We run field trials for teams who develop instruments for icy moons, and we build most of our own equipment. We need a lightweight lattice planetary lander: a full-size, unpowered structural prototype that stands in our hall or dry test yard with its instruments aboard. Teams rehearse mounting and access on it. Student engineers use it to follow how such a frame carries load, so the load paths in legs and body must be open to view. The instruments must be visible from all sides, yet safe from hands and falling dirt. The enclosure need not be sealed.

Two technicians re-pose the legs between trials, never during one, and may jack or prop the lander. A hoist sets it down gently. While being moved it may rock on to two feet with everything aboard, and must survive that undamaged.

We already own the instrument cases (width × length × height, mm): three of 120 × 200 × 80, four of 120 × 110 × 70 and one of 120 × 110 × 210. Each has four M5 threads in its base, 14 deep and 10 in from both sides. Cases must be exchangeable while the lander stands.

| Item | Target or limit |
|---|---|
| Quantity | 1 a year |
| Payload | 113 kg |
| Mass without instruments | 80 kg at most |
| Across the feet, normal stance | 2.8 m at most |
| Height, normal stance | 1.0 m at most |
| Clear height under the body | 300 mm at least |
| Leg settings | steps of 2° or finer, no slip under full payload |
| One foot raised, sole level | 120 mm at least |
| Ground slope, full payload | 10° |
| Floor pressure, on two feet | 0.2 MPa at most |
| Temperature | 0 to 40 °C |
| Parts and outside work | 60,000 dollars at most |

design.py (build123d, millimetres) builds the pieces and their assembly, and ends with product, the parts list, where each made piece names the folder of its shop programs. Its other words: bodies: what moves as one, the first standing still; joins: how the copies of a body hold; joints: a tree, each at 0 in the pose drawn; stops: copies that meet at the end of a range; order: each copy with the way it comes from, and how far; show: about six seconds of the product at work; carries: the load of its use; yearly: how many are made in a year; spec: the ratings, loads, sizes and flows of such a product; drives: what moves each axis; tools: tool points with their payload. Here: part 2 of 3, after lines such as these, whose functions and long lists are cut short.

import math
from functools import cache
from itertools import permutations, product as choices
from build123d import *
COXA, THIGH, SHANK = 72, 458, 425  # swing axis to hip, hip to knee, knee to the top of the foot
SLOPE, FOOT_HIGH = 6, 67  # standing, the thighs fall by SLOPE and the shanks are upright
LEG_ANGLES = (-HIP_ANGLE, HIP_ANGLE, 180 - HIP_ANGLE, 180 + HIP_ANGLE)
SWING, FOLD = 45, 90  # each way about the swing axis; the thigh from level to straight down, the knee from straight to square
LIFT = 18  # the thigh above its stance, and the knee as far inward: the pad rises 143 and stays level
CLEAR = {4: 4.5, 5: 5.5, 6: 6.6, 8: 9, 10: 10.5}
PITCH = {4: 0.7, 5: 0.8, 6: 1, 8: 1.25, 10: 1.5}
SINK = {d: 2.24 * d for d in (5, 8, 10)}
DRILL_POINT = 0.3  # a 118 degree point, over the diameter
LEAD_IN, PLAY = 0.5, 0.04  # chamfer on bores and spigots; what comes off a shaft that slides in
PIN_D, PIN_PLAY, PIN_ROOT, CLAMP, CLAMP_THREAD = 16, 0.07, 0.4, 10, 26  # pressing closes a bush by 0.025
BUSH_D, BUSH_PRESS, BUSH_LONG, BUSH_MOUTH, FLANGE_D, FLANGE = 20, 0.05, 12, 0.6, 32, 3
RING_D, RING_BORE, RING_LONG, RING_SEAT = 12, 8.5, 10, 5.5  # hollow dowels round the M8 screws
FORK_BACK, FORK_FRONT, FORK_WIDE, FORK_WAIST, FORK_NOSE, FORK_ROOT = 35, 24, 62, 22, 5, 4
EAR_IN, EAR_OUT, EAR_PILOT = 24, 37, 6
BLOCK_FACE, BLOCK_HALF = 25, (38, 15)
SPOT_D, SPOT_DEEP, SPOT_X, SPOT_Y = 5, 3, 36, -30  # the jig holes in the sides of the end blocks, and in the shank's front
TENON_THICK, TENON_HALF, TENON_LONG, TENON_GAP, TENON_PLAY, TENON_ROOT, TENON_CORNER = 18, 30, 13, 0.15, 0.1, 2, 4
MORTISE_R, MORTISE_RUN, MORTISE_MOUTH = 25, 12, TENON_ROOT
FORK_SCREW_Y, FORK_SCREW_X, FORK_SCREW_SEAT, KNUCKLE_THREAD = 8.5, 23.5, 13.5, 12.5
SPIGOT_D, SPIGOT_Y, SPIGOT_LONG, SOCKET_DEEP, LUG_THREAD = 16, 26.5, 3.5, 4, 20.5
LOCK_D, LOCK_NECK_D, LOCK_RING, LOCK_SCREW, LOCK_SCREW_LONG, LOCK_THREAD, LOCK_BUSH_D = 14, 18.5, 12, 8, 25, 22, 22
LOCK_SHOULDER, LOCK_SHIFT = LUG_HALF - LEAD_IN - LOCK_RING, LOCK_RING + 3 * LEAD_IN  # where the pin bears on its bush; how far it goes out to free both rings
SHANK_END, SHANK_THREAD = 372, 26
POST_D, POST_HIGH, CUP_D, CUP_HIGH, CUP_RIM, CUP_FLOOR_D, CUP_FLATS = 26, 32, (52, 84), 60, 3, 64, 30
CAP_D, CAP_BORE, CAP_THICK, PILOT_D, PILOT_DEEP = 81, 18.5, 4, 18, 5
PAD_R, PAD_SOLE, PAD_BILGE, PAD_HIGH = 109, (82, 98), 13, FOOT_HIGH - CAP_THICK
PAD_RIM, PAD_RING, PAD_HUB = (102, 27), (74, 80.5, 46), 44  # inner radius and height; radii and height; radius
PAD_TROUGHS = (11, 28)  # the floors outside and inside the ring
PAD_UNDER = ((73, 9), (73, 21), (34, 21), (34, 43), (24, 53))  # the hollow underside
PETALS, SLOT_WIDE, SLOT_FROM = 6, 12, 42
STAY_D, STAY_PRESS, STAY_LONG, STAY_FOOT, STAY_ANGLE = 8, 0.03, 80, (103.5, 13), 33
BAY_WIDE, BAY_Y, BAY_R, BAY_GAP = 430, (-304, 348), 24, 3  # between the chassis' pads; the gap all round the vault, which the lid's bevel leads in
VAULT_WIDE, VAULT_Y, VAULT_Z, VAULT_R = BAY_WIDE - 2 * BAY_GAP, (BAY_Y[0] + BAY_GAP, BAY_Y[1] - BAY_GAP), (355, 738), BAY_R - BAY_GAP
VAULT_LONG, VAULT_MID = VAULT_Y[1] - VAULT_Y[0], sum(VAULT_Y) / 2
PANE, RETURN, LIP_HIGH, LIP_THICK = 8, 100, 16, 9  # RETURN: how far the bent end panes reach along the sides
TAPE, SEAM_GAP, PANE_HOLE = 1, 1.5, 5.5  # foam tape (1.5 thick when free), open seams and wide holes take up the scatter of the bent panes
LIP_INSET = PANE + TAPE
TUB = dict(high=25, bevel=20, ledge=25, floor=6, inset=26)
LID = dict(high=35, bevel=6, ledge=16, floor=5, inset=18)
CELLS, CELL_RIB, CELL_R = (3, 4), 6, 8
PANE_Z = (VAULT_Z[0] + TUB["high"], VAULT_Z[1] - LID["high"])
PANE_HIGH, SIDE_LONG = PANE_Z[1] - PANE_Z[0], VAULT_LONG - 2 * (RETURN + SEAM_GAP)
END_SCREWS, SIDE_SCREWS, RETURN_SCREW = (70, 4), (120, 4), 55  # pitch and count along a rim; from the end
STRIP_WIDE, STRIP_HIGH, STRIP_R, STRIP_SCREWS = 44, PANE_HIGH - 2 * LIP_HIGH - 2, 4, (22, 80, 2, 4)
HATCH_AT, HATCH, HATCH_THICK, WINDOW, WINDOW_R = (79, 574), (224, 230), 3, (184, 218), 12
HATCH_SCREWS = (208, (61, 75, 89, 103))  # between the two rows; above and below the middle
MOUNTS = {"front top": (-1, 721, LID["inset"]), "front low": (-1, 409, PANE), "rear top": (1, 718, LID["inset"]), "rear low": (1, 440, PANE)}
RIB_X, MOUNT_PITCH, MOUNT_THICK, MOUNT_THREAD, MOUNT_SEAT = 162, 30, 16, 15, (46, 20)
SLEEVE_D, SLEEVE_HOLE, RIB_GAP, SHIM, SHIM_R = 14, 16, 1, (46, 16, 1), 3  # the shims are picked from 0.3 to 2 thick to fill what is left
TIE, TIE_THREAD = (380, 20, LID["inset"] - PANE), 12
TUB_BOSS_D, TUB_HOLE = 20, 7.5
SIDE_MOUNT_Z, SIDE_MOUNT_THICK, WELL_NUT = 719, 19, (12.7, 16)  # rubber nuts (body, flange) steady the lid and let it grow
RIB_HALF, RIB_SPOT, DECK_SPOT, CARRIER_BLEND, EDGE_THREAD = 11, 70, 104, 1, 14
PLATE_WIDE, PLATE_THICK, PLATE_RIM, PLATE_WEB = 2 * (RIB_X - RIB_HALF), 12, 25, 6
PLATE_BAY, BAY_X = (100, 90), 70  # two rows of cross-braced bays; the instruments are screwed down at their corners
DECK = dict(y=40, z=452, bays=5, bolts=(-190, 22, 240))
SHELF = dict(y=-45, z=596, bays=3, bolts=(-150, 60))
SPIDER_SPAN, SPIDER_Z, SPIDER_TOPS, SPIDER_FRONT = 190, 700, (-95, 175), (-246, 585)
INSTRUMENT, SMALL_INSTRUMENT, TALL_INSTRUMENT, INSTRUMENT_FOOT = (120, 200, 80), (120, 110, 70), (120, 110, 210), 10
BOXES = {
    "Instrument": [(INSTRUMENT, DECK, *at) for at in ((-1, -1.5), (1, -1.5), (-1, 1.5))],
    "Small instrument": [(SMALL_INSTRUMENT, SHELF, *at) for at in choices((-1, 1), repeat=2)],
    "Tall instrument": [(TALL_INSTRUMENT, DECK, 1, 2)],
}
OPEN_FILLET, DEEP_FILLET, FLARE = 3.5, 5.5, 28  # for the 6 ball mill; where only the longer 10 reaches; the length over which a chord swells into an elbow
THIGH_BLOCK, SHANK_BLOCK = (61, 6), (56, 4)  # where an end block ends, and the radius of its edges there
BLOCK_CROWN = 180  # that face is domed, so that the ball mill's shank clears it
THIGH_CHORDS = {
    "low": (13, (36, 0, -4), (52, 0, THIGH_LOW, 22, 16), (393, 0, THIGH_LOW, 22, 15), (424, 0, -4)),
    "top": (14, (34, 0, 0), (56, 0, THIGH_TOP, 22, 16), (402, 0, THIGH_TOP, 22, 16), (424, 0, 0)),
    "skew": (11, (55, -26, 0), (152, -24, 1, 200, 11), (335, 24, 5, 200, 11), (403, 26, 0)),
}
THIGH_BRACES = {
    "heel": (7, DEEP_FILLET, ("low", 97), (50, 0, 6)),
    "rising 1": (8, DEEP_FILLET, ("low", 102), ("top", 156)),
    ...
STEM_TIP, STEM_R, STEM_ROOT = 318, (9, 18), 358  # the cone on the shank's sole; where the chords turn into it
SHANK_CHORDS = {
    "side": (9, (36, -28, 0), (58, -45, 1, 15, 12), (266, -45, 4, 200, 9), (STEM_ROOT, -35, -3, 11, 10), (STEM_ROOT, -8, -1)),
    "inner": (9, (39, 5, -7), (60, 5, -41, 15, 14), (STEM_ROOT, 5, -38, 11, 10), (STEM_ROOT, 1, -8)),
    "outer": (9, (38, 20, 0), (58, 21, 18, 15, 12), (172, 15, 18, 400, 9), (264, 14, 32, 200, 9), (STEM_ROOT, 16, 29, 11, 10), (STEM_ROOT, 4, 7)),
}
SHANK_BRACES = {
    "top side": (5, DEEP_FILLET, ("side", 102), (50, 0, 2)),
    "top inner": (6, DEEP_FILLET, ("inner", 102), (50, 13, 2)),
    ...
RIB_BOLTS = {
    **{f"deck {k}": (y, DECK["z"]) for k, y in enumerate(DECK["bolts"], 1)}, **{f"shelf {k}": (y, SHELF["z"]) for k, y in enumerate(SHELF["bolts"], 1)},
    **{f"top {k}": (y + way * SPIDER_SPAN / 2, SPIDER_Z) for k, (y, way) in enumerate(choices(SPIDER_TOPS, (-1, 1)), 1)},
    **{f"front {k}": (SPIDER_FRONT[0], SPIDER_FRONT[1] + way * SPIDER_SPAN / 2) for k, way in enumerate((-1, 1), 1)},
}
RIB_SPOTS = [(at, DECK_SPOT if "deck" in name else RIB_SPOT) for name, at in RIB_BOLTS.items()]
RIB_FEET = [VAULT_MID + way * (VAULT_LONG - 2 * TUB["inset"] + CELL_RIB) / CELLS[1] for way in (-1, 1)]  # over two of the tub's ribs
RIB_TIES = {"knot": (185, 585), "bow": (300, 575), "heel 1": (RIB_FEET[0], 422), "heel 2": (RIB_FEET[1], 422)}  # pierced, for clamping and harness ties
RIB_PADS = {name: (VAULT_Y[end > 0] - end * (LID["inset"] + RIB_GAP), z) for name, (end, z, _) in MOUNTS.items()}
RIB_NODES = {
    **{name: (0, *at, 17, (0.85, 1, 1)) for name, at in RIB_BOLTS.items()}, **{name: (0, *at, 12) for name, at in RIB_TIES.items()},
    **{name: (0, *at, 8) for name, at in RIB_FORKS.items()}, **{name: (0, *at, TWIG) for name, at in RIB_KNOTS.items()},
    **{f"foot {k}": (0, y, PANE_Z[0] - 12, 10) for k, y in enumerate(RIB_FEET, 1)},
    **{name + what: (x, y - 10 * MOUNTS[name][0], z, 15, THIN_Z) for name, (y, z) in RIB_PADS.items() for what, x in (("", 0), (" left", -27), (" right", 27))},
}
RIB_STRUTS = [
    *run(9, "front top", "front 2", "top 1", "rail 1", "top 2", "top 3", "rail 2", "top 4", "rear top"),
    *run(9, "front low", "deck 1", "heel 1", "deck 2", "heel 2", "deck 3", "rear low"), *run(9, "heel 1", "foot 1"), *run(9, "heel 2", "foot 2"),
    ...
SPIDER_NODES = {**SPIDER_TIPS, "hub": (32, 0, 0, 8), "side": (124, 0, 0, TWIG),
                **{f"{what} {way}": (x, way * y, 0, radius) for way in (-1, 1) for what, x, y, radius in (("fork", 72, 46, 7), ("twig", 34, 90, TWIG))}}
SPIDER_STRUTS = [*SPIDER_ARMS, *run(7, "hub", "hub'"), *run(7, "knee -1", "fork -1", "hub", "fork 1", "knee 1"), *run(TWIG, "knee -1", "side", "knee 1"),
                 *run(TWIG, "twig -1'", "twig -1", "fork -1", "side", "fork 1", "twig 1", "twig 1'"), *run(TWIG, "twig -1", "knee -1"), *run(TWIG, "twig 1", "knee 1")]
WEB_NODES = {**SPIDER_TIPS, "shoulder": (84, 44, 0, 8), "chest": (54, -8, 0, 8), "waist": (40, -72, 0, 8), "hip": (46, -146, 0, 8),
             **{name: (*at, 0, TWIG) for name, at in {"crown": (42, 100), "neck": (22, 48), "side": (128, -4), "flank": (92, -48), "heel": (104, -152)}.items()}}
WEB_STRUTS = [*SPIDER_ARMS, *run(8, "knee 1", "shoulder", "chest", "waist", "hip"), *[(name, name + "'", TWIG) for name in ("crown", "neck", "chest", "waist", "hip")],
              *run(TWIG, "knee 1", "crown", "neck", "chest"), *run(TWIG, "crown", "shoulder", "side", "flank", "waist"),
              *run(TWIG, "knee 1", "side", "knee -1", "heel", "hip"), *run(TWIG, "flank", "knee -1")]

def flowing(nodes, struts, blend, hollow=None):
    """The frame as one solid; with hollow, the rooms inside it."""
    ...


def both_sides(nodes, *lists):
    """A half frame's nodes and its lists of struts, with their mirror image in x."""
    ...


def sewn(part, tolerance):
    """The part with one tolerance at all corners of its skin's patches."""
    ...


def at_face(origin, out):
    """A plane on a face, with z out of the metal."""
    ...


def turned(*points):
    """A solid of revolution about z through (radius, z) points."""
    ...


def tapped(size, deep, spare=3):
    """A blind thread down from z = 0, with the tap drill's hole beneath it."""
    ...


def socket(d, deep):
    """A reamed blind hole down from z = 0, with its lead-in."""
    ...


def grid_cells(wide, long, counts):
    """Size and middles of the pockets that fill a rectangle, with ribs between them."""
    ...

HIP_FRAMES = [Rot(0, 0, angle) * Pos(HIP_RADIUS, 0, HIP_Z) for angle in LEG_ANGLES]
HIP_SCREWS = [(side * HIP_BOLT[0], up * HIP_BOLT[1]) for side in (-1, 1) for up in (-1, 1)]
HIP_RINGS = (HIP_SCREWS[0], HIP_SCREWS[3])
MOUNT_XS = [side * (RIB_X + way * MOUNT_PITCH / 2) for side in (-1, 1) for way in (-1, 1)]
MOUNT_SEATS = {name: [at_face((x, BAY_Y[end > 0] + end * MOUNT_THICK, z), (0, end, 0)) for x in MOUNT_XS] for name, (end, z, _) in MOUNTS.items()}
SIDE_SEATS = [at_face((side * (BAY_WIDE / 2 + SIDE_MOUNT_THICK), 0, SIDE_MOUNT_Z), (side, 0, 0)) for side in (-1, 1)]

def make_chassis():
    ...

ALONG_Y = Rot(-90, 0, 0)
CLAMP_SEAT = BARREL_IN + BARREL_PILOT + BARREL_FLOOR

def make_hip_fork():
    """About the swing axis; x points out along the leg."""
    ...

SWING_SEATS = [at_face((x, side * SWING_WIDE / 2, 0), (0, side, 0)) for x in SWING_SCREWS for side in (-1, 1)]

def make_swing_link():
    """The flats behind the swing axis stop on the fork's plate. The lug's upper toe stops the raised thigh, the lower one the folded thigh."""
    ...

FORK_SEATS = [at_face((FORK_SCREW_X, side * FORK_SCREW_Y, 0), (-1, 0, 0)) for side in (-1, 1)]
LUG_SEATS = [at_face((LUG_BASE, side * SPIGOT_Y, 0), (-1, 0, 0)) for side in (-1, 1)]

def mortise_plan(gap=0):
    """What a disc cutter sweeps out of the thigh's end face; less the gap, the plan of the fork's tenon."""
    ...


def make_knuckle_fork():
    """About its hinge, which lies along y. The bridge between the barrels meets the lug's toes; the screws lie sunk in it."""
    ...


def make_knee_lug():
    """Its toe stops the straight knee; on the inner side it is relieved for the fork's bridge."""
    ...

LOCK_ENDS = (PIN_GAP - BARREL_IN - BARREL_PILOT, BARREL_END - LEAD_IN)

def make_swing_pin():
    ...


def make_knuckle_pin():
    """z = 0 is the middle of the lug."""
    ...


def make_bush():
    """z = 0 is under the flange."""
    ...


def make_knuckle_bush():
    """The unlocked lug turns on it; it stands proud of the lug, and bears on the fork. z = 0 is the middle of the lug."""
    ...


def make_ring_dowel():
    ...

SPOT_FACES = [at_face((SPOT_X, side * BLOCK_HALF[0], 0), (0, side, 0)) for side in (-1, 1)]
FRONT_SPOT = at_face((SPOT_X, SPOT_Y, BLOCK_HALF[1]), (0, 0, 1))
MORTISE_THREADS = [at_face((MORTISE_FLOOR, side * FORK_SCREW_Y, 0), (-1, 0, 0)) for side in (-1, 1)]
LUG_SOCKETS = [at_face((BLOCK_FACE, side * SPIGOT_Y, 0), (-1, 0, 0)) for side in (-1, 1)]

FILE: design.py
THIGH_ENDS = (Pos(), Pos(THIGH, 0, 0) * Rot(0, 0, 180))
SOLE = at_face((SHANK_END, 0, 0), (1, 0, 0))


@cache
def jig_spot():
    return turned((0, 1), (SPOT_D / 2, 1), (SPOT_D / 2, -SPOT_DEEP), (0, -SPOT_DEEP - SPOT_D * DRILL_POINT))


def centre_line(corners):
    with BuildLine() as line:
        if len(corners) > 2:
            FilletPolyline(*[corner[:3] for corner in corners], radius=[corner[3] for corner in corners[1:-1]])
        else:
            Line(*corners)
    return line.wire()


def round_bar(d, *corners):
    """A chord or brace. Its elbows and roots keep their own diameter; between them it swells smoothly from d."""
    sizes = [corner[4] for corner in corners[1:-1]] or [d]
    runs = centre_line(corners).order_edges()
    with BuildPart() as bar:
        for k, edge in enumerate(runs):
            start, end = sizes[max(k - 1, 0) // 2], sizes[min(k // 2, len(sizes) - 1)]
            along, outward = edge % 0, Vector(0, (edge @ 0.5).Y, (edge @ 0.5).Z)
            outward -= along * outward.dot(along)
            if k % 2 or k in (0, len(runs) - 1) or start == end == d:
                with BuildSketch(Plane(edge @ 0, x_dir=outward, z_dir=along)):
                    Circle(start / 2)
                sweep(path=edge)
                continue
            with BuildSketch(Plane(edge @ 0, x_dir=along, z_dir=along.cross(outward))):
                with BuildLine():
                    Polyline((0, start / 2), (0, 0), (edge.length, 0), (edge.length, end / 2))
                    Line((FLARE * (start > d), d / 2), (edge.length - FLARE * (end > d), d / 2))
                    for size, x, flare in ((start, 0, FLARE), (end, edge.length, -FLARE)):
                        if size > d:
                            middle = (x + flare / 2, (size + d) / 4)
                            TangentArc((x, size / 2), middle, tangent=(flare, 0))
                            TangentArc((x + flare, d / 2), middle, tangent=(-flare, 0))
                make_face()
            revolve(axis=Axis(edge @ 0, along))
    return bar.part


def members(chords, braces):
    """Each bar of a truss, with the fillet at its ends."""
    corners = {name: chord[1:] for name, chord in chords.items()}
    bars = [(round_bar(*chord), DEEP_FILLET) for chord in chords.values()]
    for name, (d, radius, *ends) in braces.items():
        corners[name] = [centre_line(corners[end[0]]).intersect(Plane.YZ.offset(end[1]))[0].center() if end[0] in corners else end for end in ends]
        bars.append((round_bar(d, *corners[name]), radius))
    return bars


def truss(ends, chords, braces):
    """Round bars between the solid ends, each filleted to what it meets."""
    bars = members(chords, braces)
    with BuildPart() as part:
        add(ends)
        for bar, radius in bars:
            add(bar)
            fillet(part.edges(Select.NEW), radius)
    return part.part


def end_block(end, radius):
    with BuildPart() as block:
        with BuildSketch(Plane.YZ.offset(BLOCK_FACE)):
            Rectangle(2 * BLOCK_HALF[0], 2 * BLOCK_HALF[1])
        extrude(amount=end)
        with Locations((end - BLOCK_CROWN, 0, 0)):
            Sphere(BLOCK_CROWN, rotation=(0, 0, 180), mode=Mode.INTERSECT)
        fillet(block.faces().filter_by(GeomType.SPHERE).edges(), radius)
    return block.part


def stem():
    """The cone on the shank's sole, with a round tip."""
    with BuildPart() as cone:
        with BuildSketch() as half:
            Polygon((SHANK_END, 0), (SHANK_END, STEM_R[1]), (STEM_TIP - STEM_R[0], STEM_R[0]), (STEM_TIP - STEM_R[0], 0), align=None)
            fillet(half.vertices().sort_by_distance((STEM_TIP - STEM_R[0], STEM_R[0]))[0], STEM_R[0])
        revolve(axis=Axis.X)
    return cone.part


def thigh_ends():
    return [end * end_block(*THIGH_BLOCK) for end in THIGH_ENDS]


def shank_ends():
    return [end_block(*SHANK_BLOCK), stem()]


@cache
def thigh_truss():
    return truss(thigh_ends(), THIGH_CHORDS, THIGH_BRACES)


@cache
def shank_truss():
    return truss(shank_ends(), SHANK_CHORDS, SHANK_BRACES)


@cache
def make_thigh():
    """The mouth of each mortise is relieved, so that the fork bears on the two outer lands."""
    lattice, plan, spot, screw_hole = thigh_truss(), mortise_plan(), jig_spot(), tapped(8, KNUCKLE_THREAD, 2)
    with BuildPart() as thigh:
        add(lattice)
        for end in THIGH_ENDS:
            with Locations(end * Pos(BLOCK_FACE, 0, 0)):
                Box(2 * MORTISE_MOUTH, 4 * BLOCK_HALF[0], TENON_THICK + 2 * MORTISE_MOUTH, mode=Mode.SUBTRACT)
            extrude(end * plan, amount=TENON_THICK / 2, both=True, mode=Mode.SUBTRACT)
            with Locations(end), Locations(*MORTISE_THREADS):
                add(screw_hole, mode=Mode.SUBTRACT)
            with Locations(end), Locations(*SPOT_FACES):
                add(spot, mode=Mode.SUBTRACT)
    return thigh.part


@cache
def make_shank():
    lattice, spot = shank_truss(), jig_spot()
    lug_hole, foot_hole = tapped(8, LUG_THREAD, 2) + socket(SPIGOT_D, SOCKET_DEEP), tapped(8, SHANK_THREAD, 2) + socket(RING_D, RING_SEAT)
    with BuildPart() as shank:
        add(lattice)
        for cut, faces in ((spot, [*SPOT_FACES, FRONT_SPOT]), (lug_hole, LUG_SOCKETS), (foot_hole, [SOLE])):
            with Locations(*faces):
                add(cut, mode=Mode.SUBTRACT)
    return shank.part


# ---- Foot ----
CUP_FLOOR = SHANK - SHANK_END
PILOT_LONG = CAP_THICK + PILOT_DEEP - 1
ANKLE_OUTSIDE = [((PILOT_D - PLAY) / 2 - LEAD_IN, -PILOT_LONG), ((PILOT_D - PLAY) / 2, LEAD_IN - PILOT_LONG), ((PILOT_D - PLAY) / 2, 0), (POST_D / 2, 0),
                 (POST_D / 2, POST_HIGH), (CUP_D[0] / 2, POST_HIGH), (CUP_D[1] / 2, CUP_HIGH - 2), (CUP_D[1] / 2, CUP_HIGH)]
ANKLE_INSIDE = [(CUP_D[1] / 2 - CUP_RIM, CUP_HIGH), (CUP_FLOOR_D / 2, CUP_FLOOR)]
PAD_OUTSIDE = [(PAD_HUB, PAD_HIGH), (PAD_HUB, PAD_RING[2]), (PAD_RING[1], PAD_RING[2]), (PAD_RING[1], PAD_RIM[1]), (PAD_R, PAD_RIM[1]), (PAD_R, PAD_BILGE), (PAD_SOLE[1], 0)]
STAYS = [Rot(0, 0, 360 * (k + 0.5) / PETALS) * Pos(STAY_FOOT[0], 0, STAY_FOOT[1]) * Rot(0, STAY_ANGLE - 90, 0) for k in range(PETALS)]


@cache
def make_ankle():
    """Upright, z = 0 on the cap. Three flats scallop the cup in which the shank stands."""
    with BuildPart() as ankle:
        with BuildSketch(Plane.XZ):
            Polygon((0, -PILOT_LONG), *ANKLE_OUTSIDE, *ANKLE_INSIDE, (0, CUP_FLOOR), align=None)
        revolve(axis=Axis.Z)
        with PolarLocations(CUP_FLATS, 3):
            Box(CUP_D[1], CUP_D[1], 4 * CUP_HIGH, align=(Align.MIN, Align.CENTER, Align.CENTER), mode=Mode.SUBTRACT)
        Hole(CLEAR[8] / 2)
        with Locations((0, 0, CUP_FLOOR)):
            CounterSinkHole(RING_D / 2, RING_D / 2 + LEAD_IN, RING_SEAT, 90)
    return ankle.part


@cache
def make_foot_cap():
    """It shuts the stays' holes in the hub."""
    with BuildPart() as cap:
        with BuildSketch():
            Circle(CAP_D / 2)
            Circle(CAP_BORE / 2, mode=Mode.SUBTRACT)
        extrude(amount=CAP_THICK)
    return cap.part


@cache
def make_footpad():
    """A stepped dish, slotted into petals; a stay braces each petal against the hub."""
    r = (STAY_D - STAY_PRESS) / 2
    stay_hole = turned((0, -STAY_D * DRILL_POINT - 0.5), (r, -0.5), (r, 2 * STAY_LONG), (0, 2 * STAY_LONG))
    with BuildPart() as pad:
        with BuildSketch(Plane.XZ):
            Polygon((0, PAD_UNDER[-1][1]), *PAD_UNDER[::-1], (PAD_SOLE[0], 0), *PAD_OUTSIDE[::-1], (0, PAD_HIGH), align=None)
        revolve(axis=Axis.Z)
        for inner, outer, floor in ((PAD_RING[1], PAD_RIM[0], PAD_TROUGHS[0]), (PAD_HUB, PAD_RING[0], PAD_TROUGHS[1])):
            with BuildSketch(Plane.XY.offset(floor)):
                Circle(outer)
                Circle(inner, mode=Mode.SUBTRACT)
            extrude(amount=PAD_HIGH, mode=Mode.SUBTRACT)
        with BuildSketch():
            with PolarLocations(SLOT_FROM + PAD_R / 2, PETALS):
                SlotCenterToCenter(PAD_R, SLOT_WIDE)
        extrude(amount=PAD_HIGH, mode=Mode.SUBTRACT)
        with Locations((0, 0, PAD_HIGH)):
            CounterBoreHole(CLEAR[8] / 2, PILOT_D / 2, PILOT_DEEP)
        for stay in STAYS:
            add(stay * stay_hole, mode=Mode.SUBTRACT)
    return pad.part


# ---- Vault ----
def spaced(pitch, count):
    return [pitch * (k - (count - 1) / 2) for k in range(count)]


def rim_places(z, inset):
    """The screws round a rim of the vault, on a face that lies inset from its outside."""
    along = [*spaced(*SIDE_SCREWS), RETURN_SCREW - VAULT_LONG / 2, VAULT_LONG / 2 - RETURN_SCREW]
    return [*[at_face((x, end * (VAULT_LONG / 2 - inset), z), (0, end, 0)) for end in (-1, 1) for x in spaced(*END_SCREWS)],
            *[at_face((side * (VAULT_WIDE / 2 - inset), y, z), (side, 0, 0)) for side in (-1, 1) for y in along]]


def vault_outline(inset):
    return VAULT_WIDE - 2 * inset, VAULT_LONG - 2 * inset, max(VAULT_R - inset, CELL_R)


def tray_cells(inset, bosses):
    """The pockets between a tray's ribs, round its bosses."""
    size, places = grid_cells(*vault_outline(inset)[:2], CELLS)
    with BuildSketch() as cells:
        with Locations(*places):
            RectangleRounded(*size, CELL_R)
        for boss in bosses:
            with Locations(boss):
                Circle(TUB_BOSS_D / 2, mode=Mode.SUBTRACT)
            fillet(cells.vertices().sort_by_distance(boss)[:4], CELL_R)
    return cells.sketch


def tray(high, bevel, ledge, floor, inset, bosses=()):
    """Tub or lid, open side up: a bevelled, ribbed tray with a lip for the panes."""
    cells = tray_cells(inset, bosses)
    with BuildPart() as part:
        with BuildSketch():
            RectangleRounded(*vault_outline(0))
        extrude(amount=high)
        chamfer(part.edges().group_by(Axis.Z)[0], bevel)
        with BuildSketch(Plane.XY.offset(high)):
            RectangleRounded(*vault_outline(LIP_INSET))
        extrude(amount=LIP_HIGH)
        with BuildSketch(Plane.XY.offset(ledge)):
            RectangleRounded(*vault_outline(LIP_INSET + LIP_THICK))
        extrude(amount=high + LIP_HIGH, mode=Mode.SUBTRACT)
        with BuildSketch(Plane.XY.offset(floor)):
            add(cells)
        extrude(amount=ledge - floor, mode=Mode.SUBTRACT)
        with Locations(*rim_places(high + LIP_HIGH / 2, LIP_INSET)):
            Hole(4 / 2, LIP_THICK + 1)
    return part.part


TUB_BOSSES = [(side * RIB_X, y - VAULT_MID, 0) for side in (-1, 1) for y in RIB_FEET]


@cache
def make_vault_tub():
    blank = tray(**TUB, bosses=TUB_BOSSES)
    with BuildPart() as tub:
        add(blank)
        with Locations(*TUB_BOSSES):
            Hole(TUB_HOLE / 2)
    return tub.part


# The lid lies open side up; the top sleeves pass through its rim, and the rubber nuts of the side pads sit in it.
LID_HOLES = [at_face((x, end * VAULT_LONG / 2, VAULT_Z[1] - z), (0, end, 0)) for name, (end, z, _) in MOUNTS.items() if "top" in name for x in MOUNT_XS]
LID_NUTS = [at_face((side * VAULT_WIDE / 2, -VAULT_MID, VAULT_Z[1] - SIDE_MOUNT_Z), (side, 0, 0)) for side in (-1, 1)]


@cache
def make_vault_lid():
    blank = tray(**LID)
    with BuildPart() as lid:
        add(blank)
        with Locations(*LID_HOLES):
            Hole(SLEEVE_HOLE / 2, LID["inset"] + 1)
        with Locations(*LID_NUTS):
            Hole(WELL_NUT[0] / 2, LID["inset"] + 1)
    return lid.part


RIM_ZS = (LIP_HIGH / 2, PANE_HIGH - LIP_HIGH / 2)
SEAM_ZS = [PANE_HIGH / 2 + z for z in spaced(STRIP_SCREWS[1], STRIP_SCREWS[3])]
SEAM_EDGE = (STRIP_SCREWS[0] - SEAM_GAP) / 2
HATCH_HOLES = [(side * HATCH_SCREWS[0] / 2, way * z) for side in (-1, 1) for way in (-1, 1) for z in HATCH_SCREWS[1]]
WINDOW_FACE = Plane((-HATCH_AT[0], 0, HATCH_AT[1] - PANE_Z[0]), x_dir=(1, 0, 0), z_dir=(0, -1, 0))


def end_pane_holes(mount):
    """(across, high, diameter) on the face; (back from the face, high, diameter) on each return."""
    face = [(x, z, PANE_HOLE) for x in spaced(*END_SCREWS) for z in RIM_ZS] + [(x, MOUNTS[mount][1] - PANE_Z[0], SLEEVE_HOLE) for x in MOUNT_XS]
    return face, [(RETURN_SCREW, z, PANE_HOLE) for z in RIM_ZS] + [(RETURN - SEAM_EDGE, z, PANE_HOLE) for z in SEAM_ZS]


def end_pane(mount):
    """Hot-bent to a U; its outer face lies on y = 0, and the returns point to +y."""
    face, returns = end_pane_holes(mount)
    with BuildPart() as pane:
        with BuildSketch():
            with Locations((0, VAULT_LONG / 2)):
                RectangleRounded(*vault_outline(0))
                RectangleRounded(*vault_outline(PANE), mode=Mode.SUBTRACT)
            Rectangle(2 * VAULT_WIDE, 2 * RETURN, mode=Mode.INTERSECT)
        extrude(amount=PANE_HIGH)
        for x, z, d in face:
            with Locations(at_face((x, 0, z), (0, -1, 0))):
                Hole(d / 2, PANE + 1)
        for y, z, d in returns:
            with Locations(at_face((0, y, z), (1, 0, 0))):
                Hole(d / 2)
    return pane.part


@cache
def make_front_pane():
    return end_pane("front low")


@cache
def make_rear_pane():
    blank = end_pane("rear low")
    with BuildPart() as pane:
        add(blank)
        with BuildSketch(WINDOW_FACE):
            RectangleRounded(*WINDOW, WINDOW_R)
        extrude(amount=-PANE, mode=Mode.SUBTRACT)
        with Locations(WINDOW_FACE), Locations(*HATCH_HOLES):
            Hole(4 / 2, PANE + 1)
    return pane.part


@cache
def make_hatch():
    with BuildPart() as hatch:
        with BuildSketch():
            RectangleRounded(*HATCH, STRIP_R)
            with Locations(*HATCH_HOLES):
                Circle(CLEAR[4] / 2, mode=Mode.SUBTRACT)
        extrude(amount=HATCH_THICK)
    return hatch.part


SIDE_PANE_HOLES = [(x, z) for x in spaced(*SIDE_SCREWS) for z in RIM_ZS] + [(end * (SIDE_LONG / 2 - SEAM_EDGE), z) for end in (-1, 1) for z in SEAM_ZS]


@cache
def make_side_pane():
    with BuildPart() as pane:
        with BuildSketch():
            Rectangle(SIDE_LONG, PANE_HIGH, align=(Align.CENTER, Align.MIN))
            with Locations(*SIDE_PANE_HOLES):
                Circle(PANE_HOLE / 2, mode=Mode.SUBTRACT)
        extrude(amount=PANE)
    return pane.part


@cache
def make_seam_strip():
    with BuildPart() as strip:
        with BuildSketch():
            RectangleRounded(STRIP_WIDE, STRIP_HIGH, STRIP_R)
            with GridLocations(*STRIP_SCREWS):
                Circle(4 / 2, mode=Mode.SUBTRACT)
        extrude(amount=PANE)
    return strip.part


# ---- Carrier ----
RIB_THREADS = [at_face((way * MOUNT_PITCH / 2, y, z), (0, MOUNTS[name][0], 0)) for name, (y, z) in RIB_PADS.items() for way in (-1, 1)]
RIB_THREADS += [at_face((0, y, PANE_Z[0]), (0, 0, -1)) for y in RIB_FEET]
TIE_THREADS = [at_face((0, y, z), (0, MOUNTS[name][0], 0)) for name, (y, z) in RIB_PADS.items() if "low" in name]
SPIDER_THREADS = [at_face((side * PLATE_WIDE / 2, way * SPIDER_SPAN / 2, 0), (side, 0, 0)) for side in (-1, 1) for way in (-1, 1)]


@cache
def rib_as_cast():
    return flowing(RIB_NODES, RIB_STRUTS, CARRIER_BLEND)


@cache
def make_carrier_rib():
    cuts = [at_face((side * RIB_HALF, *at), (side, 0, 0)) * Pos(0, 0, 10) * Cylinder(d / 2, 20) for at, d in RIB_SPOTS for side in (-1, 1)]
    cuts += [at_face((0, *at), (1, 0, 0)) * Cylinder(CLEAR[6] / 2, 50) for at in (*RIB_BOLTS.values(), *RIB_TIES.values())]
    cuts += [Pos(0, y + MOUNTS[name][0] * 10, z) * Box(80, 20, 50) for name, (y, z) in RIB_PADS.items()]
    cuts += [Pos(0, y, PANE_Z[0] - 10) * Box(40, 40, 20) for y in RIB_FEET]
    cuts += [face * tapped(6, MOUNT_THREAD, 2) for face in RIB_THREADS] + [face * tapped(5, TIE_THREAD, 2) for face in TIE_THREADS]
    casting = rib_as_cast()
    with BuildPart() as rib:
        add(casting)
        add(cuts, mode=Mode.SUBTRACT, clean=False)
    return sewn(rib.part, 0.1)


@cache
def spider_as_cast():
    return flowing(*both_sides(SPIDER_NODES, SPIDER_STRUTS), CARRIER_BLEND)


@cache
def web_as_cast():
    return flowing(*both_sides(WEB_NODES, WEB_STRUTS), CARRIER_BLEND)


def between_ribs(casting):
    """Its four tips are faced to length and tapped."""
    cuts = [face * Pos(0, 0, 10) * Box(40, 40, 20) for face in SPIDER_THREADS] + [face * tapped(6, EDGE_THREAD + 2) for face in SPIDER_THREADS]
    with BuildPart() as part:
        add(casting)
        add(cuts, mode=Mode.SUBTRACT, clean=False)
    return sewn(part.part, 0.1)


@cache
def make_carrier_spider():
    return between_ribs(spider_as_cast())


@cache
def make_carrier_web():
    return between_ribs(web_as_cast())


def instrument_feet(size, x=0, y=0):
    return [(x + a * (size[0] / 2 - INSTRUMENT_FOOT), y + b * (size[1] / 2 - INSTRUMENT_FOOT)) for a in (-1, 1) for b in (-1, 1)]


def plate_feet(plate):
    return [foot for size, floor, row, bays in sum(BOXES.values(), []) if floor is plate for foot in instrument_feet(size, row * BAY_X, plate["y"] + bays * PLATE_BAY[1])]


DECK_FEET, SHELF_FEET = plate_feet(DECK), plate_feet(SHELF)


def plate_threads(bolts):
    return [at_face((side * PLATE_WIDE / 2, y, 0), (side, 0, 0)) for side in (-1, 1) for y in bolts]


def bay_windows():
    """The windows across a floor in one bay, as the corners of the webs' centre lines: four triangles in each row, and a slot between the rows."""
    ways = ((-1, -1), (1, -1), (1, 1), (-1, 1))
    slot = [(a * (BAY_X - PLATE_BAY[0] / 2), b * PLATE_BAY[1] / 2) for a, b in ways]
    rows = {x: [(x + a * PLATE_BAY[0] / 2, b * PLATE_BAY[1] / 2) for a, b in ways] for x in (-BAY_X, BAY_X)}
    return [slot, *([(x, 0), corners[k - 1], corners[k]] for x, corners in rows.items() for k in range(4))]


def plate_long(bays):
    return bays * PLATE_BAY[1] + 2 * PLATE_RIM


def carrier_plate(feet, y, z, bays, bolts):
    """An open lattice, tapped in its edges for the ribs; z = 0 is its middle."""
    with BuildSketch() as windows:
        for corners in bay_windows():
            with BuildSketch() as window:
                Polygon(*corners, align=None)
                offset(amount=-PLATE_WEB / 2, kind=Kind.INTERSECTION)
                fillet(window.vertices(), CELL_R)
    with BuildPart() as plate:
        with BuildSketch(Plane((0, y, 0))):
            RectangleRounded(PLATE_WIDE, plate_long(bays), CELL_R)
            with GridLocations(0, PLATE_BAY[1], 1, bays):
                add(windows.sketch, mode=Mode.SUBTRACT)
        extrude(amount=PLATE_THICK / 2, both=True)
        with Locations(*feet):
            Hole(CLEAR[5] / 2)
        with Locations(*plate_threads(bolts)):
            add(tapped(6, EDGE_THREAD + 2, 2), mode=Mode.SUBTRACT)
    return plate.part


@cache
def make_deck():
    return carrier_plate(DECK_FEET, **DECK)


@cache
def make_shelf():
    return carrier_plate(SHELF_FEET, **SHELF)


@cache
def make_tie():
    """Flat bar; z = 0 is its outer face. Two sunk screws keep it on the ribs until the mount screws clamp it."""
    with BuildPart() as tie:
        Box(*TIE, align=(Align.CENTER, Align.CENTER, Align.MAX))
        with Locations(*[(x, 0) for x in MOUNT_XS]):
            Hole(CLEAR[6] / 2)
        with Locations((-RIB_X, 0), (RIB_X, 0)):
            CounterSinkHole(CLEAR[5] / 2, SINK[5] / 2, counter_sink_angle=90)
    return tie.part


SLEEVE_OUT = BAY_GAP - SHIM[2]
SLEEVE_LONG = {level: SLEEVE_OUT + MOUNTS[f"front {level}"][2] + RIB_GAP for level in ("top", "low")}


def sleeve(long):
    """It passes the vault's wall with room all round; z = 0 is its outer end."""
    with BuildPart() as part:
        Cylinder(SLEEVE_D / 2, long, align=(Align.CENTER, Align.CENTER, Align.MAX))
        chamfer(part.edges().group_by(Axis.Z)[-1], LEAD_IN)
        CounterSinkHole(CLEAR[6] / 2, CLEAR[6] / 2 + LEAD_IN, counter_sink_angle=90)
    return part.part


@cache
def make_top_sleeve():
    return sleeve(SLEEVE_LONG["top"])


@cache
def make_low_sleeve():
    return sleeve(SLEEVE_LONG["low"])


@cache
def make_mount_shim():
    """It is pushed in behind a pad, and the pad's two screws then pass through it."""
    with BuildPart() as shim:
        with BuildSketch():
            RectangleRounded(*SHIM[:2], SHIM_R)
        extrude(amount=SHIM[2])
        with GridLocations(MOUNT_PITCH, 0, 2, 1):
            Hole(CLEAR[6] / 2)
    return shim.part


# ---- Bought parts ----
def glazing_tape():
    """Stuck round a lip, and pierced by the rim's screws."""
    with BuildPart() as tape:
        with BuildSketch():
            RectangleRounded(*vault_outline(PANE))
            RectangleRounded(*vault_outline(LIP_INSET), mode=Mode.SUBTRACT)
        extrude(amount=LIP_HIGH)
        with Locations(*rim_places(LIP_HIGH / 2, PANE)):
            Hole(CLEAR[4] / 2, 2 * TAPE)
    return tape.part


def well_nut():
    """A flanged rubber bush with a brass nut in its far end; z = 0 is under the flange."""
    (body, flange), long = WELL_NUT, LID["inset"]
    return turned((6 / 2, -long), (body / 2, -long), (body / 2, 0), (flange / 2, 0), (flange / 2, BAY_GAP), (CLEAR[6] / 2, BAY_GAP), (CLEAR[6] / 2, -long / 2), (6 / 2, -long / 2))


def instrument(size):
    with BuildPart() as box:
        with BuildSketch():
            RectangleRounded(*size[:2], 6)
        extrude(amount=size[2])
        with BuildSketch(Plane.XY.offset(3)):
            RectangleRounded(size[0] - 6, size[1] - 6, 3)
            with Locations(*instrument_feet(size)):
                Rectangle(2 * INSTRUMENT_FOOT, 2 * INSTRUMENT_FOOT - 2, mode=Mode.SUBTRACT)
        extrude(amount=size[2] - 6, mode=Mode.SUBTRACT)
        with Locations(*instrument_feet(size)):
            Cylinder(5 / 2, 2 * 14, mode=Mode.SUBTRACT)
    return box.part


def screw(d, long, head, high, key, form):
    """Its origin is under the head, or on top of a countersunk one; the shank points to -z."""
    top = 0 if form == "sunk" else high
    with BuildPart() as part:
        with BuildSketch(Plane.XZ):
            with BuildLine():
                neck = Polyline((0, top), (0, -long), (d / 2 - 0.5, -long), (d / 2, 0.5 - long), (d / 2, top - high), (head / 2, 0))
                if form == "button":
                    dome = ThreePointArc((head / 2, 0.15 * high), (0.37 * head, 0.66 * high), (0.2 * head, high))
                    Line(neck @ 1, dome @ 0)
                    Line(dome @ 1, neck @ 0)
                elif form == "cap":
                    Polyline(neck @ 1, (head / 2, 0.9 * high), (0.45 * head, high), neck @ 0)
                else:
                    Line(neck @ 1, neck @ 0)
            make_face()
        revolve(axis=Axis.Z)
        with BuildSketch(Plane.XY.offset(top)):
            RegularPolygon(key / 2, 6, major_radius=False)
        extrude(amount=-0.55 * high, mode=Mode.SUBTRACT)
    return part.part


def button_screw(d, long):
    return screw(d, long, *{4: (7.6, 2.2, 2.5), 5: (9.5, 2.75, 3), 6: (10.5, 3.3, 4), 8: (14, 4.4, 5)}[d], "button")


def cap_screw(d, long):
    return screw(d, long, {8: 13, 10: 16}[d], d, d - 2, "cap")


def sunk_screw(d, long):
    return screw(d, long, SINK[d], (SINK[d] - d) / 2, 0.6 * d, "sunk")


def washer(inner, outer, thick):
    return turned((inner / 2, 0), (outer / 2, 0), (outer / 2, thick), (inner / 2, thick))

def dowel(d, long):
    return turned((0, 0), (d / 2 - 0.6, 0), (d / 2, 0.6), (d / 2, long - 0.6), (d / 2 - 0.6, long), (0, long))


# ---- Where everything sits ----
THIGH_FRAMES = [hip * Pos(COXA, 0, 0) * Rot(0, SLOPE, 0) for hip in HIP_FRAMES]
KNEE_FRAMES = [thigh * Pos(THIGH, 0, 0) for thigh in THIGH_FRAMES]
SHANK_FRAMES = [knee * Rot(0, 90 - SLOPE, 0) for knee in KNEE_FRAMES]
FOOT_FRAMES = [shank * Pos(SHANK + FOOT_HIGH, 0, 0) * Rot(0, -90, 0) for shank in SHANK_FRAMES]
FORK_FRAMES = [place for thigh, knee in zip(THIGH_FRAMES, KNEE_FRAMES) for place in (thigh, knee * Rot(0, 180, 0))]
VAULT = Pos(0, VAULT_MID, 0)
SEAMS = [VAULT * Plane((side * (VAULT_WIDE / 2 - PANE), end * (SIDE_LONG + SEAM_GAP) / 2, sum(PANE_Z) / 2), x_dir=(0, 1, 0), z_dir=(-side, 0, 0)).location
         for side in (-1, 1) for end in (-1, 1)]
SPIDERS, WEB_FRAME = [Pos(0, y, SPIDER_Z) for y in SPIDER_TOPS], Pos(0, *SPIDER_FRONT) * Rot(90, 0, 0)
DECK_TOP, SHELF_TOP = DECK["z"] + PLATE_THICK / 2, SHELF["z"] + PLATE_THICK / 2
HATCH_FRAME = Plane((HATCH_AT[0], VAULT_Y[1], HATCH_AT[1]), x_dir=(1, 0, 0), z_dir=(0, 1, 0)).location
LIPS = [VAULT * Pos(0, 0, z) for z in (PANE_Z[0], PANE_Z[1] - LIP_HIGH)]
WASHER = 1.6  # ISO 7089 M8, and the nylon M6


def mount_places(level, xs, out):
    """On both ends of the vault at its "top" or "low" mounts, out from its outer face; z points outward."""
    return [Plane((x, VAULT_Y[end > 0] + end * out, z), x_dir=(-end, 0, 0), z_dir=(0, end, 0)).location for name, (end, z, _) in MOUNTS.items() if level in name for x in xs]


LEGS = range(len(LEG_ANGLES))
PLACES = {
    "Hip screw": [hip * at_face((-FORK_FRONT, *at), (1, 0, 0)).location for hip in HIP_FRAMES for at in HIP_SCREWS],
    "Ring dowel": [*[hip * at_face((-FORK_BACK, *at), (1, 0, 0)).location for hip in HIP_FRAMES for at in HIP_RINGS],
                   *[foot * Pos(0, 0, FOOT_HIGH + CUP_FLOOR) for foot in FOOT_FRAMES]],
    "Bush": [hip * Rot(flip, 0, 0) * Pos(0, 0, EAR_IN - FLANGE) for hip in HIP_FRAMES for flip in (0, 180)],
    "Knuckle screw": [fork * seat.location for fork in FORK_FRAMES for seat in FORK_SEATS],
    "Lug screw": [shank * seat.location for shank in SHANK_FRAMES for seat in LUG_SEATS],
    "Tether screw": [hip * seat.location for hip in HIP_FRAMES for seat in SWING_SEATS],
    "Stay": [foot * stay for foot in FOOT_FRAMES for stay in STAYS],
    "Tub screw": [VAULT * seat.location for seat in rim_places(PANE_Z[0] + RIM_ZS[0], 0)],
    "Lid screw": [VAULT * seat.location for seat in rim_places(PANE_Z[0] + RIM_ZS[1], 0)],
    "Seam screw": [seam * spot * Pos(0, 0, -PANE) * Rot(180, 0, 0) for seam in SEAMS for spot in GridLocations(*STRIP_SCREWS)],
    "Hatch screw": [HATCH_FRAME * Pos(*at, HATCH_THICK) for at in HATCH_HOLES],
    "Hanger washer": [VAULT * Pos(x, y, VAULT_Z[0]) * Rot(180, 0, 0) for x, y, _ in TUB_BOSSES],
    "Tie": mount_places("low", [0], -PANE - RIB_GAP),
    "Tie screw": mount_places("low", (-RIB_X, RIB_X), -PANE - RIB_GAP),
    "Top sleeve": mount_places("top", MOUNT_XS, SLEEVE_OUT),
    "Low sleeve": mount_places("low", MOUNT_XS, SLEEVE_OUT),
    "Mount shim": [place for level in ("top", "low") for place in mount_places(level, (-RIB_X, RIB_X), SLEEVE_OUT)],
    "Well nut": [seat.offset(-SIDE_MOUNT_THICK - BAY_GAP).location for seat in SIDE_SEATS],
    "Top mount screw": [seat.location for name in ("front top", "rear top") for seat in MOUNT_SEATS[name]],
    "Low mount screw": [seat.location for name in ("front low", "rear low") for seat in MOUNT_SEATS[name]],
    "Side mount screw": [seat.location for seat in SIDE_SEATS],
    "Rib screw": [at_face((side * (RIB_X + RIB_HALF), *at), (side, 0, 0)).location for side in (-1, 1) for at in RIB_BOLTS.values()],
    **{name: [Pos(row * BAY_X, floor["y"] + bays * PLATE_BAY[1], floor["z"] + PLATE_THICK / 2) for _, floor, row, bays in boxes] for name, boxes in BOXES.items()},
    "Instrument screw": [Pos(*foot, z - PLATE_THICK) * Rot(180, 0, 0) for feet, z in ((DECK_FEET, DECK_TOP), (SHELF_FEET, SHELF_TOP)) for foot in feet],
}

if __name__ == "__main__":
    m4x12, m4x16, m4x20, m5x8, m5x25 = button_screw(4, 12), button_screw(4, 16), button_screw(4, 20), button_screw(5, 8), button_screw(5, 25)
    m6x35, m6x40, m6x50, m8x30 = button_screw(6, 35), button_screw(6, 40), button_screw(6, 50), button_screw(8, 30)
    swing_screw, lug_screw, tie_screw = sunk_screw(CLAMP, 30), sunk_screw(8, 25), sunk_screw(5, 20)
    clamp_screw, knuckle_screw, foot_screw = button_screw(LOCK_SCREW, LOCK_SCREW_LONG), cap_screw(8, 25), cap_screw(8, 90)
    clamp_washer, nylon_washer, stay = washer(8.4, 16, WASHER), washer(6.4, 12, WASHER), dowel(STAY_D, STAY_LONG)
    tape, rubber_nut, box, small_box = glazing_tape(), well_nut(), instrument(INSTRUMENT), instrument(SMALL_INSTRUMENT)
    assembly = Compound(children=[
        Pos(0, 0, 0) * make_chassis(),  # Chassis-1
        *[hip * Rot(180, 0, 0) * make_hip_fork() for hip in HIP_FRAMES],  # Hip fork
        *[place * m8x30 for place in PLACES["Hip screw"]],  # Hip screw
        *[place * make_ring_dowel() for place in PLACES["Ring dowel"]],  # Ring dowel
        *[hip * make_swing_link() for hip in HIP_FRAMES],  # Swing link
        *[place * m5x8 for place in PLACES["Tether screw"]],  # Tether screw
        *[place * make_bush() for place in PLACES["Bush"]],  # Bush
        *[hip * Rot(180, 0, 0) * Pos(0, 0, EAR_IN) * make_swing_pin() for hip in HIP_FRAMES],  # Swing pin
        *[hip * Pos(0, 0, EAR_OUT) * swing_screw for hip in HIP_FRAMES],  # Swing clamp screw
        *[fork * make_knuckle_fork() for fork in FORK_FRAMES],  # Knuckle fork
        *[place * knuckle_screw for place in PLACES["Knuckle screw"]],  # Knuckle screw
        *[fork * ALONG_Y * make_knuckle_bush() for fork in FORK_FRAMES],  # Knuckle bush
        *[fork * ALONG_Y * make_knuckle_pin() for fork in FORK_FRAMES],  # Knuckle pin
        *[fork * Rot(90, 0, 0) * Pos(0, 0, CLAMP_SEAT) * clamp_washer for fork in FORK_FRAMES],  # Clamp washer
        *[fork * Rot(90, 0, 0) * Pos(0, 0, CLAMP_SEAT + WASHER) * clamp_screw for fork in FORK_FRAMES],  # Clamp screw
        *[thigh * make_thigh() for thigh in THIGH_FRAMES],  # Thigh
        *[shank * make_knee_lug() for shank in SHANK_FRAMES],  # Knee lug
        *[shank * make_shank() for shank in SHANK_FRAMES],  # Shank
        *[place * lug_screw for place in PLACES["Lug screw"]],  # Lug screw
        *[foot * Pos(0, 0, FOOT_HIGH) * make_ankle() for foot in FOOT_FRAMES],  # Ankle
        *[foot * Pos(0, 0, PAD_HIGH) * make_foot_cap() for foot in FOOT_FRAMES],  # Foot cap
        *[foot * make_footpad() for foot in FOOT_FRAMES],  # Footpad
        *[place * stay for place in PLACES["Stay"]],  # Stay
        *[foot * Pos(0, 0, PAD_UNDER[-1][1]) * Rot(180, 0, 0) * foot_screw for foot in FOOT_FRAMES],  # Foot screw
        VAULT * Pos(0, 0, VAULT_Z[0]) * make_vault_tub(),  # Vault tub-1
        VAULT * Pos(0, 0, VAULT_Z[1]) * Rot(0, 180, 0) * make_vault_lid(),  # Vault lid-1
        Pos(0, VAULT_Y[0], PANE_Z[0]) * make_front_pane(),  # Front pane-1
        Pos(0, VAULT_Y[1], PANE_Z[0]) * Rot(0, 0, 180) * make_rear_pane(),  # Rear pane-1
        *[VAULT * Rot(0, 0, turn) * Pos(0, PANE - VAULT_WIDE / 2, PANE_Z[0]) * Rot(90, 0, 0) * make_side_pane() for turn in (-90, 90)],  # Side pane
        *[seam * make_seam_strip() for seam in SEAMS],  # Seam strip
        *[lip * tape for lip in LIPS],  # Glazing tape
        *[place * m4x16 for place in PLACES["Seam screw"]],  # Pane screw
        *[place * m4x20 for place in PLACES["Tub screw"] + PLACES["Lid screw"]],  # Rim screw
        HATCH_FRAME * make_hatch(),  # Hatch-1
        *[place * m4x12 for place in PLACES["Hatch screw"]],  # Hatch screw
        *[place * nylon_washer for place in PLACES["Hanger washer"]],  # Hanger washer
        *[place * Pos(0, 0, WASHER) * m6x40 for place in PLACES["Hanger washer"]],  # Hanger screw
        *[Pos(side * RIB_X, 0, 0) * make_carrier_rib() for side in (-1, 1)],  # Carrier rib
        *[place * make_carrier_spider() for place in SPIDERS],  # Carrier spider
        WEB_FRAME * make_carrier_web(),  # Carrier web-1
        Pos(0, 0, DECK["z"]) * make_deck(),  # Deck-1
        Pos(0, 0, SHELF["z"]) * make_shelf(),  # Shelf-1
        *[place * m6x35 for place in PLACES["Rib screw"]],  # Rib screw
        *[place * box for place in PLACES["Instrument"]],  # Instrument
        *[place * small_box for place in PLACES["Small instrument"]],  # Small instrument
        PLACES["Tall instrument"][0] * instrument(TALL_INSTRUMENT),  # Tall instrument-1
        *[place * m5x25 for place in PLACES["Instrument screw"]],  # Instrument screw
        *[place * make_tie() for place in PLACES["Tie"]],  # Tie
        *[place * tie_screw for place in PLACES["Tie screw"]],  # Tie screw
        *[place * make_top_sleeve() for place in PLACES["Top sleeve"]],  # Top sleeve
        *[place * make_low_sleeve() for place in PLACES["Low sleeve"]],  # Low sleeve
        *[place * make_mount_shim() for place in PLACES["Mount shim"]],  # Mount shim
        *[place * rubber_nut for place in PLACES["Well nut"]],  # Well nut
        *[place * m6x50 for place in PLACES["Top mount screw"]],  # Top mount screw
        *[place * m6x50 for place in PLACES["Low mount screw"]],  # Low mount screw
        *[place * m6x40 for place in PLACES["Side mount screw"]],  # Side mount screw
    ])


# ---- The product ----
def copies(name, first, count=1):
    return [f"{name}-{k + 1}" for k in range(first, first + count)]


def way(frame, *direction):
    return [round(v, 6) for v in (frame * Pos(*direction)).position - frame.position]


def put(names, direction, travel):
    return {"put": names, "from": list(direction), "travel": travel}


def screw_steps(name, places, first=0, travel=50):
    """One step for each direction from which these screws go in."""
    steps = {}
    for copy, place in zip(copies(name, first, len(places)), places):
        steps.setdefault(tuple(way(place, 0, 0, 1)), []).append(copy)
    return [put(names, direction, travel) for direction, names in steps.items()]


def planned(faces, d, deep):
    return [{"male": False, "d": d, "pitch": PITCH[d], "from": list(face.origin), "to": list(face.origin - face.z_dir * deep)} for face in faces]


KNUCKLES = ("hip", "knee")
LOCK_ENGAGED = LOCK_SCREW_LONG - (CLAMP_SEAT + WASHER + LOCK_ENDS[0])
UNSCREWED, OFF_THREAD = 360 * LOCK_SHIFT / PITCH[LOCK_SCREW], 360 * math.ceil(LOCK_ENGAGED / PITCH[LOCK_SCREW])


def leg_bodies(k):
    n = k + 1
    return {
        f"coxa {n}": [f"Swing link-{n}", *copies("Bush", 2 * k, 2), *copies("Knuckle bush", 2 * k), *copies("Tether screw", 4 * k, 4)],
        f"thigh {n}": [f"Thigh-{n}", *copies("Knuckle fork", 2 * k, 2), *copies("Knuckle screw", 4 * k, 4)],
        f"shank {n}": [*(f"{name}-{n}" for name in ("Shank", "Knee lug", "Ankle", "Foot cap", "Footpad", "Foot screw")), *copies("Ring dowel", 8 + k),
                       *copies("Knuckle bush", 2 * k + 1), *copies("Lug screw", 2 * k, 2), *copies("Stay", PETALS * k, PETALS)],
        **{f"{name} pin {n}": copies("Knuckle pin", fork) for fork, name in enumerate(KNUCKLES, 2 * k)},
        **{f"{name} pin screw {n}": copies("Clamp screw", fork) + copies("Clamp washer", fork) for fork, name in enumerate(KNUCKLES, 2 * k)},
    }


def unlocked(name, n):
    return {f"{name} lock screw {n}": UNSCREWED, f"{name} lock {n}": LOCK_SHIFT}


def leg_hinges(k):
    """No motors: the legs are set by hand, one at a time, with that corner's load on a locked stand. The swing is clamped; hip and knee are locked by their pins."""
    n, across = k + 1, way(HIP_FRAMES[k], 0, 1, 0)
    hinges = (("swing", "chassis", f"coxa {n}", HIP_FRAMES, [0, 0, 1], [-SWING, SWING], [f"Bush-{2 * k + 1}", f"Hip fork-{n}"]),
              ("hip", f"coxa {n}", f"thigh {n}", THIGH_FRAMES, across, [-LIFT, FOLD - SLOPE], [f"Knuckle pin-{2 * k + 1}", f"Swing link-{n}"]),
              ("knee", f"thigh {n}", f"shank {n}", KNEE_FRAMES, across, [SLOPE - FOLD, LIFT], [f"Knuckle pin-{2 * k + 2}", f"Knee lug-{n}"]))
    return [{"name": f"{name} {n}", "type": "hinge", "on": on, "moves": moves, "at": list(frames[k].position), "axis": axis, "range": ends, "holds_by": pair,
             **({"after": unlocked(name, n)} if name in KNUCKLES else {})} for name, on, moves, frames, axis, ends, pair in hinges]


def leg_locks(k):
    """The screw is backed off and pushed in again: that drives the pin out of both rings of teeth, and the screw's head keeps it from going further."""
    n, joints = k + 1, []
    for fork, name in enumerate(KNUCKLES, 2 * k):
        frame, pin, screw_joint = FORK_FRAMES[fork], f"{name} pin {n}", f"{name} lock screw {n}"
        joints += [{"name": f"{name} lock {n}", "type": "slide", "on": f"thigh {n}", "moves": pin, "at": list(frame.position), "axis": way(frame, 0, 1, 0),
                    "range": [0, LOCK_SHIFT], "after": {screw_joint: UNSCREWED}},
                   {"name": screw_joint, "type": "screw", "on": pin, "moves": f"{name} pin screw {n}", "at": list(frame.position), "axis": way(frame, 0, -1, 0),
                    "pitch": PITCH[LOCK_SCREW], "range": [0, OFF_THREAD], "comes_out": True}]
    return joints


def leg_stops(k):
    pairs = ([f"Swing link-{k + 1}", f"Hip fork-{k + 1}"], [f"Knuckle fork-{2 * k + 1}", f"Swing link-{k + 1}"], [f"Knee lug-{k + 1}", f"Knuckle fork-{2 * k + 2}"])
    stops = [{"joint": joint["name"], "at": end, "between": pair} for joint, pair in zip(leg_hinges(k), pairs) for end in joint["range"]]
    ends = (("lock", 0, "Knuckle pin", "Knuckle bush"), ("lock", LOCK_SHIFT, "Clamp washer", "Knuckle fork"), ("lock screw", 0, "Clamp washer", "Knuckle fork"))
    return stops + [{"joint": f"{name} {what} {k + 1}", "at": end, "between": copies(a, fork) + copies(b, fork)}
                    for fork, name in enumerate(KNUCKLES, 2 * k) for what, end, a, b in ends]


def leg_order(k):
    n, hip, thigh = k + 1, HIP_FRAMES[k], THIGH_FRAMES[k]
    out, left, right, up, down = way(hip, 1, 0, 0), way(hip, 0, 1, 0), way(hip, 0, -1, 0), (0, 0, 1), (0, 0, -1)

    def pinned(fork):
        return [put(copies("Knuckle pin", fork), left, 80), put(copies("Clamp washer", fork), right, 20), put(copies("Clamp screw", fork), right, 45)]

    return [
        put(copies("Ring dowel", 2 * k, 2), out, 15), put([f"Hip fork-{n}"], out, 30), put(copies("Hip screw", 4 * k, 4), out, 40),
        {"group": f"coxa {n}", "steps": [{"put": [f"Swing link-{n}"]}, put(copies("Bush", 2 * k), up, 20), put(copies("Bush", 2 * k + 1), down, 20), put(copies("Knuckle bush", 2 * k), right, 40),
                                         *screw_steps("Tether screw", PLACES["Tether screw"][4 * k:4 * k + 4], 4 * k, 15)]},
        put([f"@coxa {n}"], out, 60), put([f"Swing pin-{n}"], down, 70), put([f"Swing clamp screw-{n}"], up, 35),
        {"group": f"thigh {n}", "steps": [{"put": [f"Thigh-{n}"]}, put(copies("Knuckle fork", 2 * k), way(thigh, -1, 0, 0), 25),
                                          put(copies("Knuckle fork", 2 * k + 1), way(thigh, 1, 0, 0), 25), *screw_steps("Knuckle screw", PLACES["Knuckle screw"][4 * k:4 * n], 4 * k, 70)]},
        put([f"@thigh {n}"], way(thigh, 1, 0, 0), 40), *pinned(2 * k),
        {"group": f"foot {n}", "steps": [{"put": [f"Footpad-{n}"]}, *screw_steps("Stay", PLACES["Stay"][PETALS * k:PETALS * n], PETALS * k, 110),
                                         put([f"Foot cap-{n}"], up, 10), put([f"Ankle-{n}"], up, 15), put(copies("Ring dowel", 8 + k), up, 15)]},
        {"group": f"shank {n}", "steps": [{"put": [f"Knee lug-{n}"]}, put(copies("Knuckle bush", 2 * k + 1), right, 45), put([f"Shank-{n}"], down, 25), put(copies("Lug screw", 2 * k, 2), up, 60),
                                          put([f"@foot {n}"], down, 20), put([f"Foot screw-{n}"], down, 100)]},
        put([f"@shank {n}"], way(thigh, 1, 0, 0), 40), *pinned(2 * k + 1),
    ]


def vault_order():
    up, down, bolts = (0, 0, 1), (0, 0, -1), len(RIB_BOLTS)

    def all_of(*names, travel=55):
        return [step for name in names for step in screw_steps(name, PLACES[name], 0, travel)]

    return [
        {"group": "deck", "steps": [{"put": ["Deck-1"]}, *all_of("Instrument", "Tall instrument", travel=20), put(copies("Instrument screw", 0, len(DECK_FEET)), down, 35)]},
        {"group": "shelf", "steps": [{"put": ["Shelf-1"]}, *all_of("Small instrument", travel=20), put(copies("Instrument screw", len(DECK_FEET), len(SHELF_FEET)), down, 35)]},
        {"group": "carrier", "steps": [{"put": ["Carrier rib-1"]}, put(["@deck"], (1, 0, 0), 40), put(["@shelf"], (1, 0, 0), 340), put([*copies("Carrier spider", 0, len(SPIDERS)), "Carrier web-1"], (1, 0, 0), 340),
                                       put(copies("Rib screw", 0, bolts), (-1, 0, 0), 45), put(["Carrier rib-2"], (1, 0, 0), 40), put(copies("Rib screw", bolts, bolts), (1, 0, 0), 45),
                                       *all_of("Tie", "Tie screw", travel=25)]},
        {"group": "lid", "steps": [{"put": ["Vault lid-1"]}, {"put": ["Glazing tape-2"], "in_place": "wound"}, *all_of("Well nut", travel=25)]},
        {"group": "vault", "steps": [{"put": ["Vault tub-1"]}, {"put": ["Glazing tape-1"], "in_place": "wound"}, put(["@carrier"], up, 40),
                                     put(copies("Hanger washer", 0, len(TUB_BOSSES)), down, 10), put(copies("Hanger screw", 0, len(TUB_BOSSES)), down, 45),
                                     put(["Front pane-1"], (0, -1, 0), 120), put(["Rear pane-1"], (0, 1, 0), 120),
                                     put(["Side pane-1"], (-1, 0, 0), 20), put(["Side pane-2"], (1, 0, 0), 20), *screw_steps("Rim screw", PLACES["Tub screw"], 0, 25),
                                     put(copies("Seam strip", 0, len(SEAMS)), up, 340), *screw_steps("Pane screw", PLACES["Seam screw"], 0, 25),
                                     put(["@lid"], up, 60), *screw_steps("Rim screw", PLACES["Lid screw"], len(PLACES["Tub screw"]), 25),
                                     *all_of("Top sleeve", "Low sleeve", travel=25)]},
        put(["@vault"], down, 400),
        put(copies("Mount shim", 0, len(PLACES["Mount shim"])), up, 20),
        *all_of("Top mount screw", "Low mount screw", "Side mount screw"),
        put(["Hatch-1"], (0, 1, 0), 40), *all_of("Hatch screw", travel=20),
    ]


def leg_step(n, swing, *in_the_air):
    def pose(*angles):
        return {f"{name} {n}": angle for name, angle in zip(("swing", *KNUCKLES), angles)}

    free = {**unlocked("hip", n), **unlocked("knee", n)}
    moves = [(free, 0.2), (pose(0, -LIFT / 2, LIFT / 2), 0.25), *[(pose(*angles), 0.6) for angles in in_the_air],
             (pose(swing, -LIFT / 2, LIFT / 2), 0.4), (pose(swing, 0, 0), 0.25), (dict.fromkeys(free, 0), 0.2)]
    return [{"move": move, "seconds": seconds} for move, seconds in moves]


REACH_OUT = ((0, -LIFT, SLOPE - FOLD), (25, 16, SLOPE - FOLD), (-25, 0, -55))


def made(folder, material, finish):
    return {"folder": folder, "material": material, "finish": finish}


def enclosure(size, material, finish, grams):
    return {"bought": f"{material} enclosure {size[0]} x {size[1]} x {size[2]}", "material": material, "finish": finish, "grams": grams,
            "threads": planned([at_face((*foot, 0), (0, 0, -1)) for foot in instrument_feet(size)], 5, 14)}


AL6061, AL7075, A356, BRIGHT, STEEL = "aluminium 6061-T6", "aluminium 7075-T6", "aluminium A356", "aluminium", "stainless steel"
product = {
    "name": "Lightweight lattice planetary lander",
    "yearly": 1,
    "pieces": {
        "Chassis": made("chassis", A356, BRIGHT),
        "Hip fork": made("hip_fork", AL7075, "#8d8f92 anodised aluminium"),
        "Swing link": made("swing_link", AL7075, "#3a3b3d anodised aluminium"),
        "Knuckle fork": made("knuckle_fork", AL7075, "#1b1b1d anodised aluminium"),
        "Knee lug": made("knee_lug", AL7075, "#1b1b1d anodised aluminium"),
        "Swing pin": made("swing_pin", "stainless steel 420", STEEL),
        "Knuckle pin": made("knuckle_pin", "stainless steel 420", STEEL),
        "Bush": made("bush", "phosphor bronze", "bronze"),
        "Knuckle bush": made("knuckle_bush", "phosphor bronze", "bronze"),
        "Ring dowel": made("ring_dowel", "stainless steel 303", STEEL),
        "Thigh": made("thigh", AL7075, BRIGHT),
        "Shank": made("shank", AL7075, BRIGHT),
        "Ankle": made("ankle", AL6061, BRIGHT),
        "Foot cap": made("foot_cap", "aluminium 5052-H32", BRIGHT),
        "Footpad": made("footpad", AL6061, "#4a4b4d anodised aluminium"),
        "Vault tub": made("vault_tub", "acrylic", "clear"),
        "Vault lid": made("vault_lid", "acrylic", "clear"),
        "Front pane": made("front_pane", "acrylic", "clear"),
        "Rear pane": made("rear_pane", "acrylic", "clear"),
        "Side pane": made("side_pane", "acrylic", "clear"),
        "Seam strip": made("seam_strip", "acrylic", "clear"),
        "Hatch": made("hatch", "acrylic", "clear"),
        "Tie": made("tie", AL6061, BRIGHT),
        "Top sleeve": made("top_sleeve", AL6061, BRIGHT),
        "Low sleeve": made("low_sleeve", AL6061, BRIGHT),
        "Mount shim": made("mount_shim", "stainless steel 304", STEEL),
        "Carrier rib": made("carrier_rib", A356, BRIGHT),
        "Carrier spider": made("carrier_spider", A356, BRIGHT),
        "Carrier web": made("carrier_web", A356, BRIGHT),
        "Deck": made("deck", AL6061, BRIGHT),
        "Shelf": made("shelf", AL6061, BRIGHT),
        "Instrument": enclosure(INSTRUMENT, "PC", "clear", 450),
        "Small instrument": enclosure(SMALL_INSTRUMENT, "PC", "clear", 280),
        "Tall instrument": enclosure(TALL_INSTRUMENT, "ABS", "white plastic", 600),
        "Stay": {"bought": f"ISO2338 {STAY_D}x{STAY_LONG}", "finish": STEEL},
        "Hip screw": {"bought": "ISO7380 M8x30", "finish": STEEL},
        "Tether screw": {"bought": "ISO7380 M5x8", "finish": STEEL},
        "Swing clamp screw": {"bought": "ISO10642 M10x30", "finish": "blackened steel"},
        "Clamp screw": {"bought": "ISO7380 M8x25", "finish": "blackened steel"},
        "Clamp washer": {"bought": "ISO7089 M8", "finish": "blackened steel"},
        "Knuckle screw": {"bought": "ISO4762 M8x25", "finish": "blackened steel"},
        "Lug screw": {"bought": "ISO10642 M8x25", "finish": "blackened steel"},
        "Foot screw": {"bought": "ISO4762 M8x90", "finish": STEEL},
        "Pane screw": {"bought": "ISO7380 M4x16", "finish": STEEL},
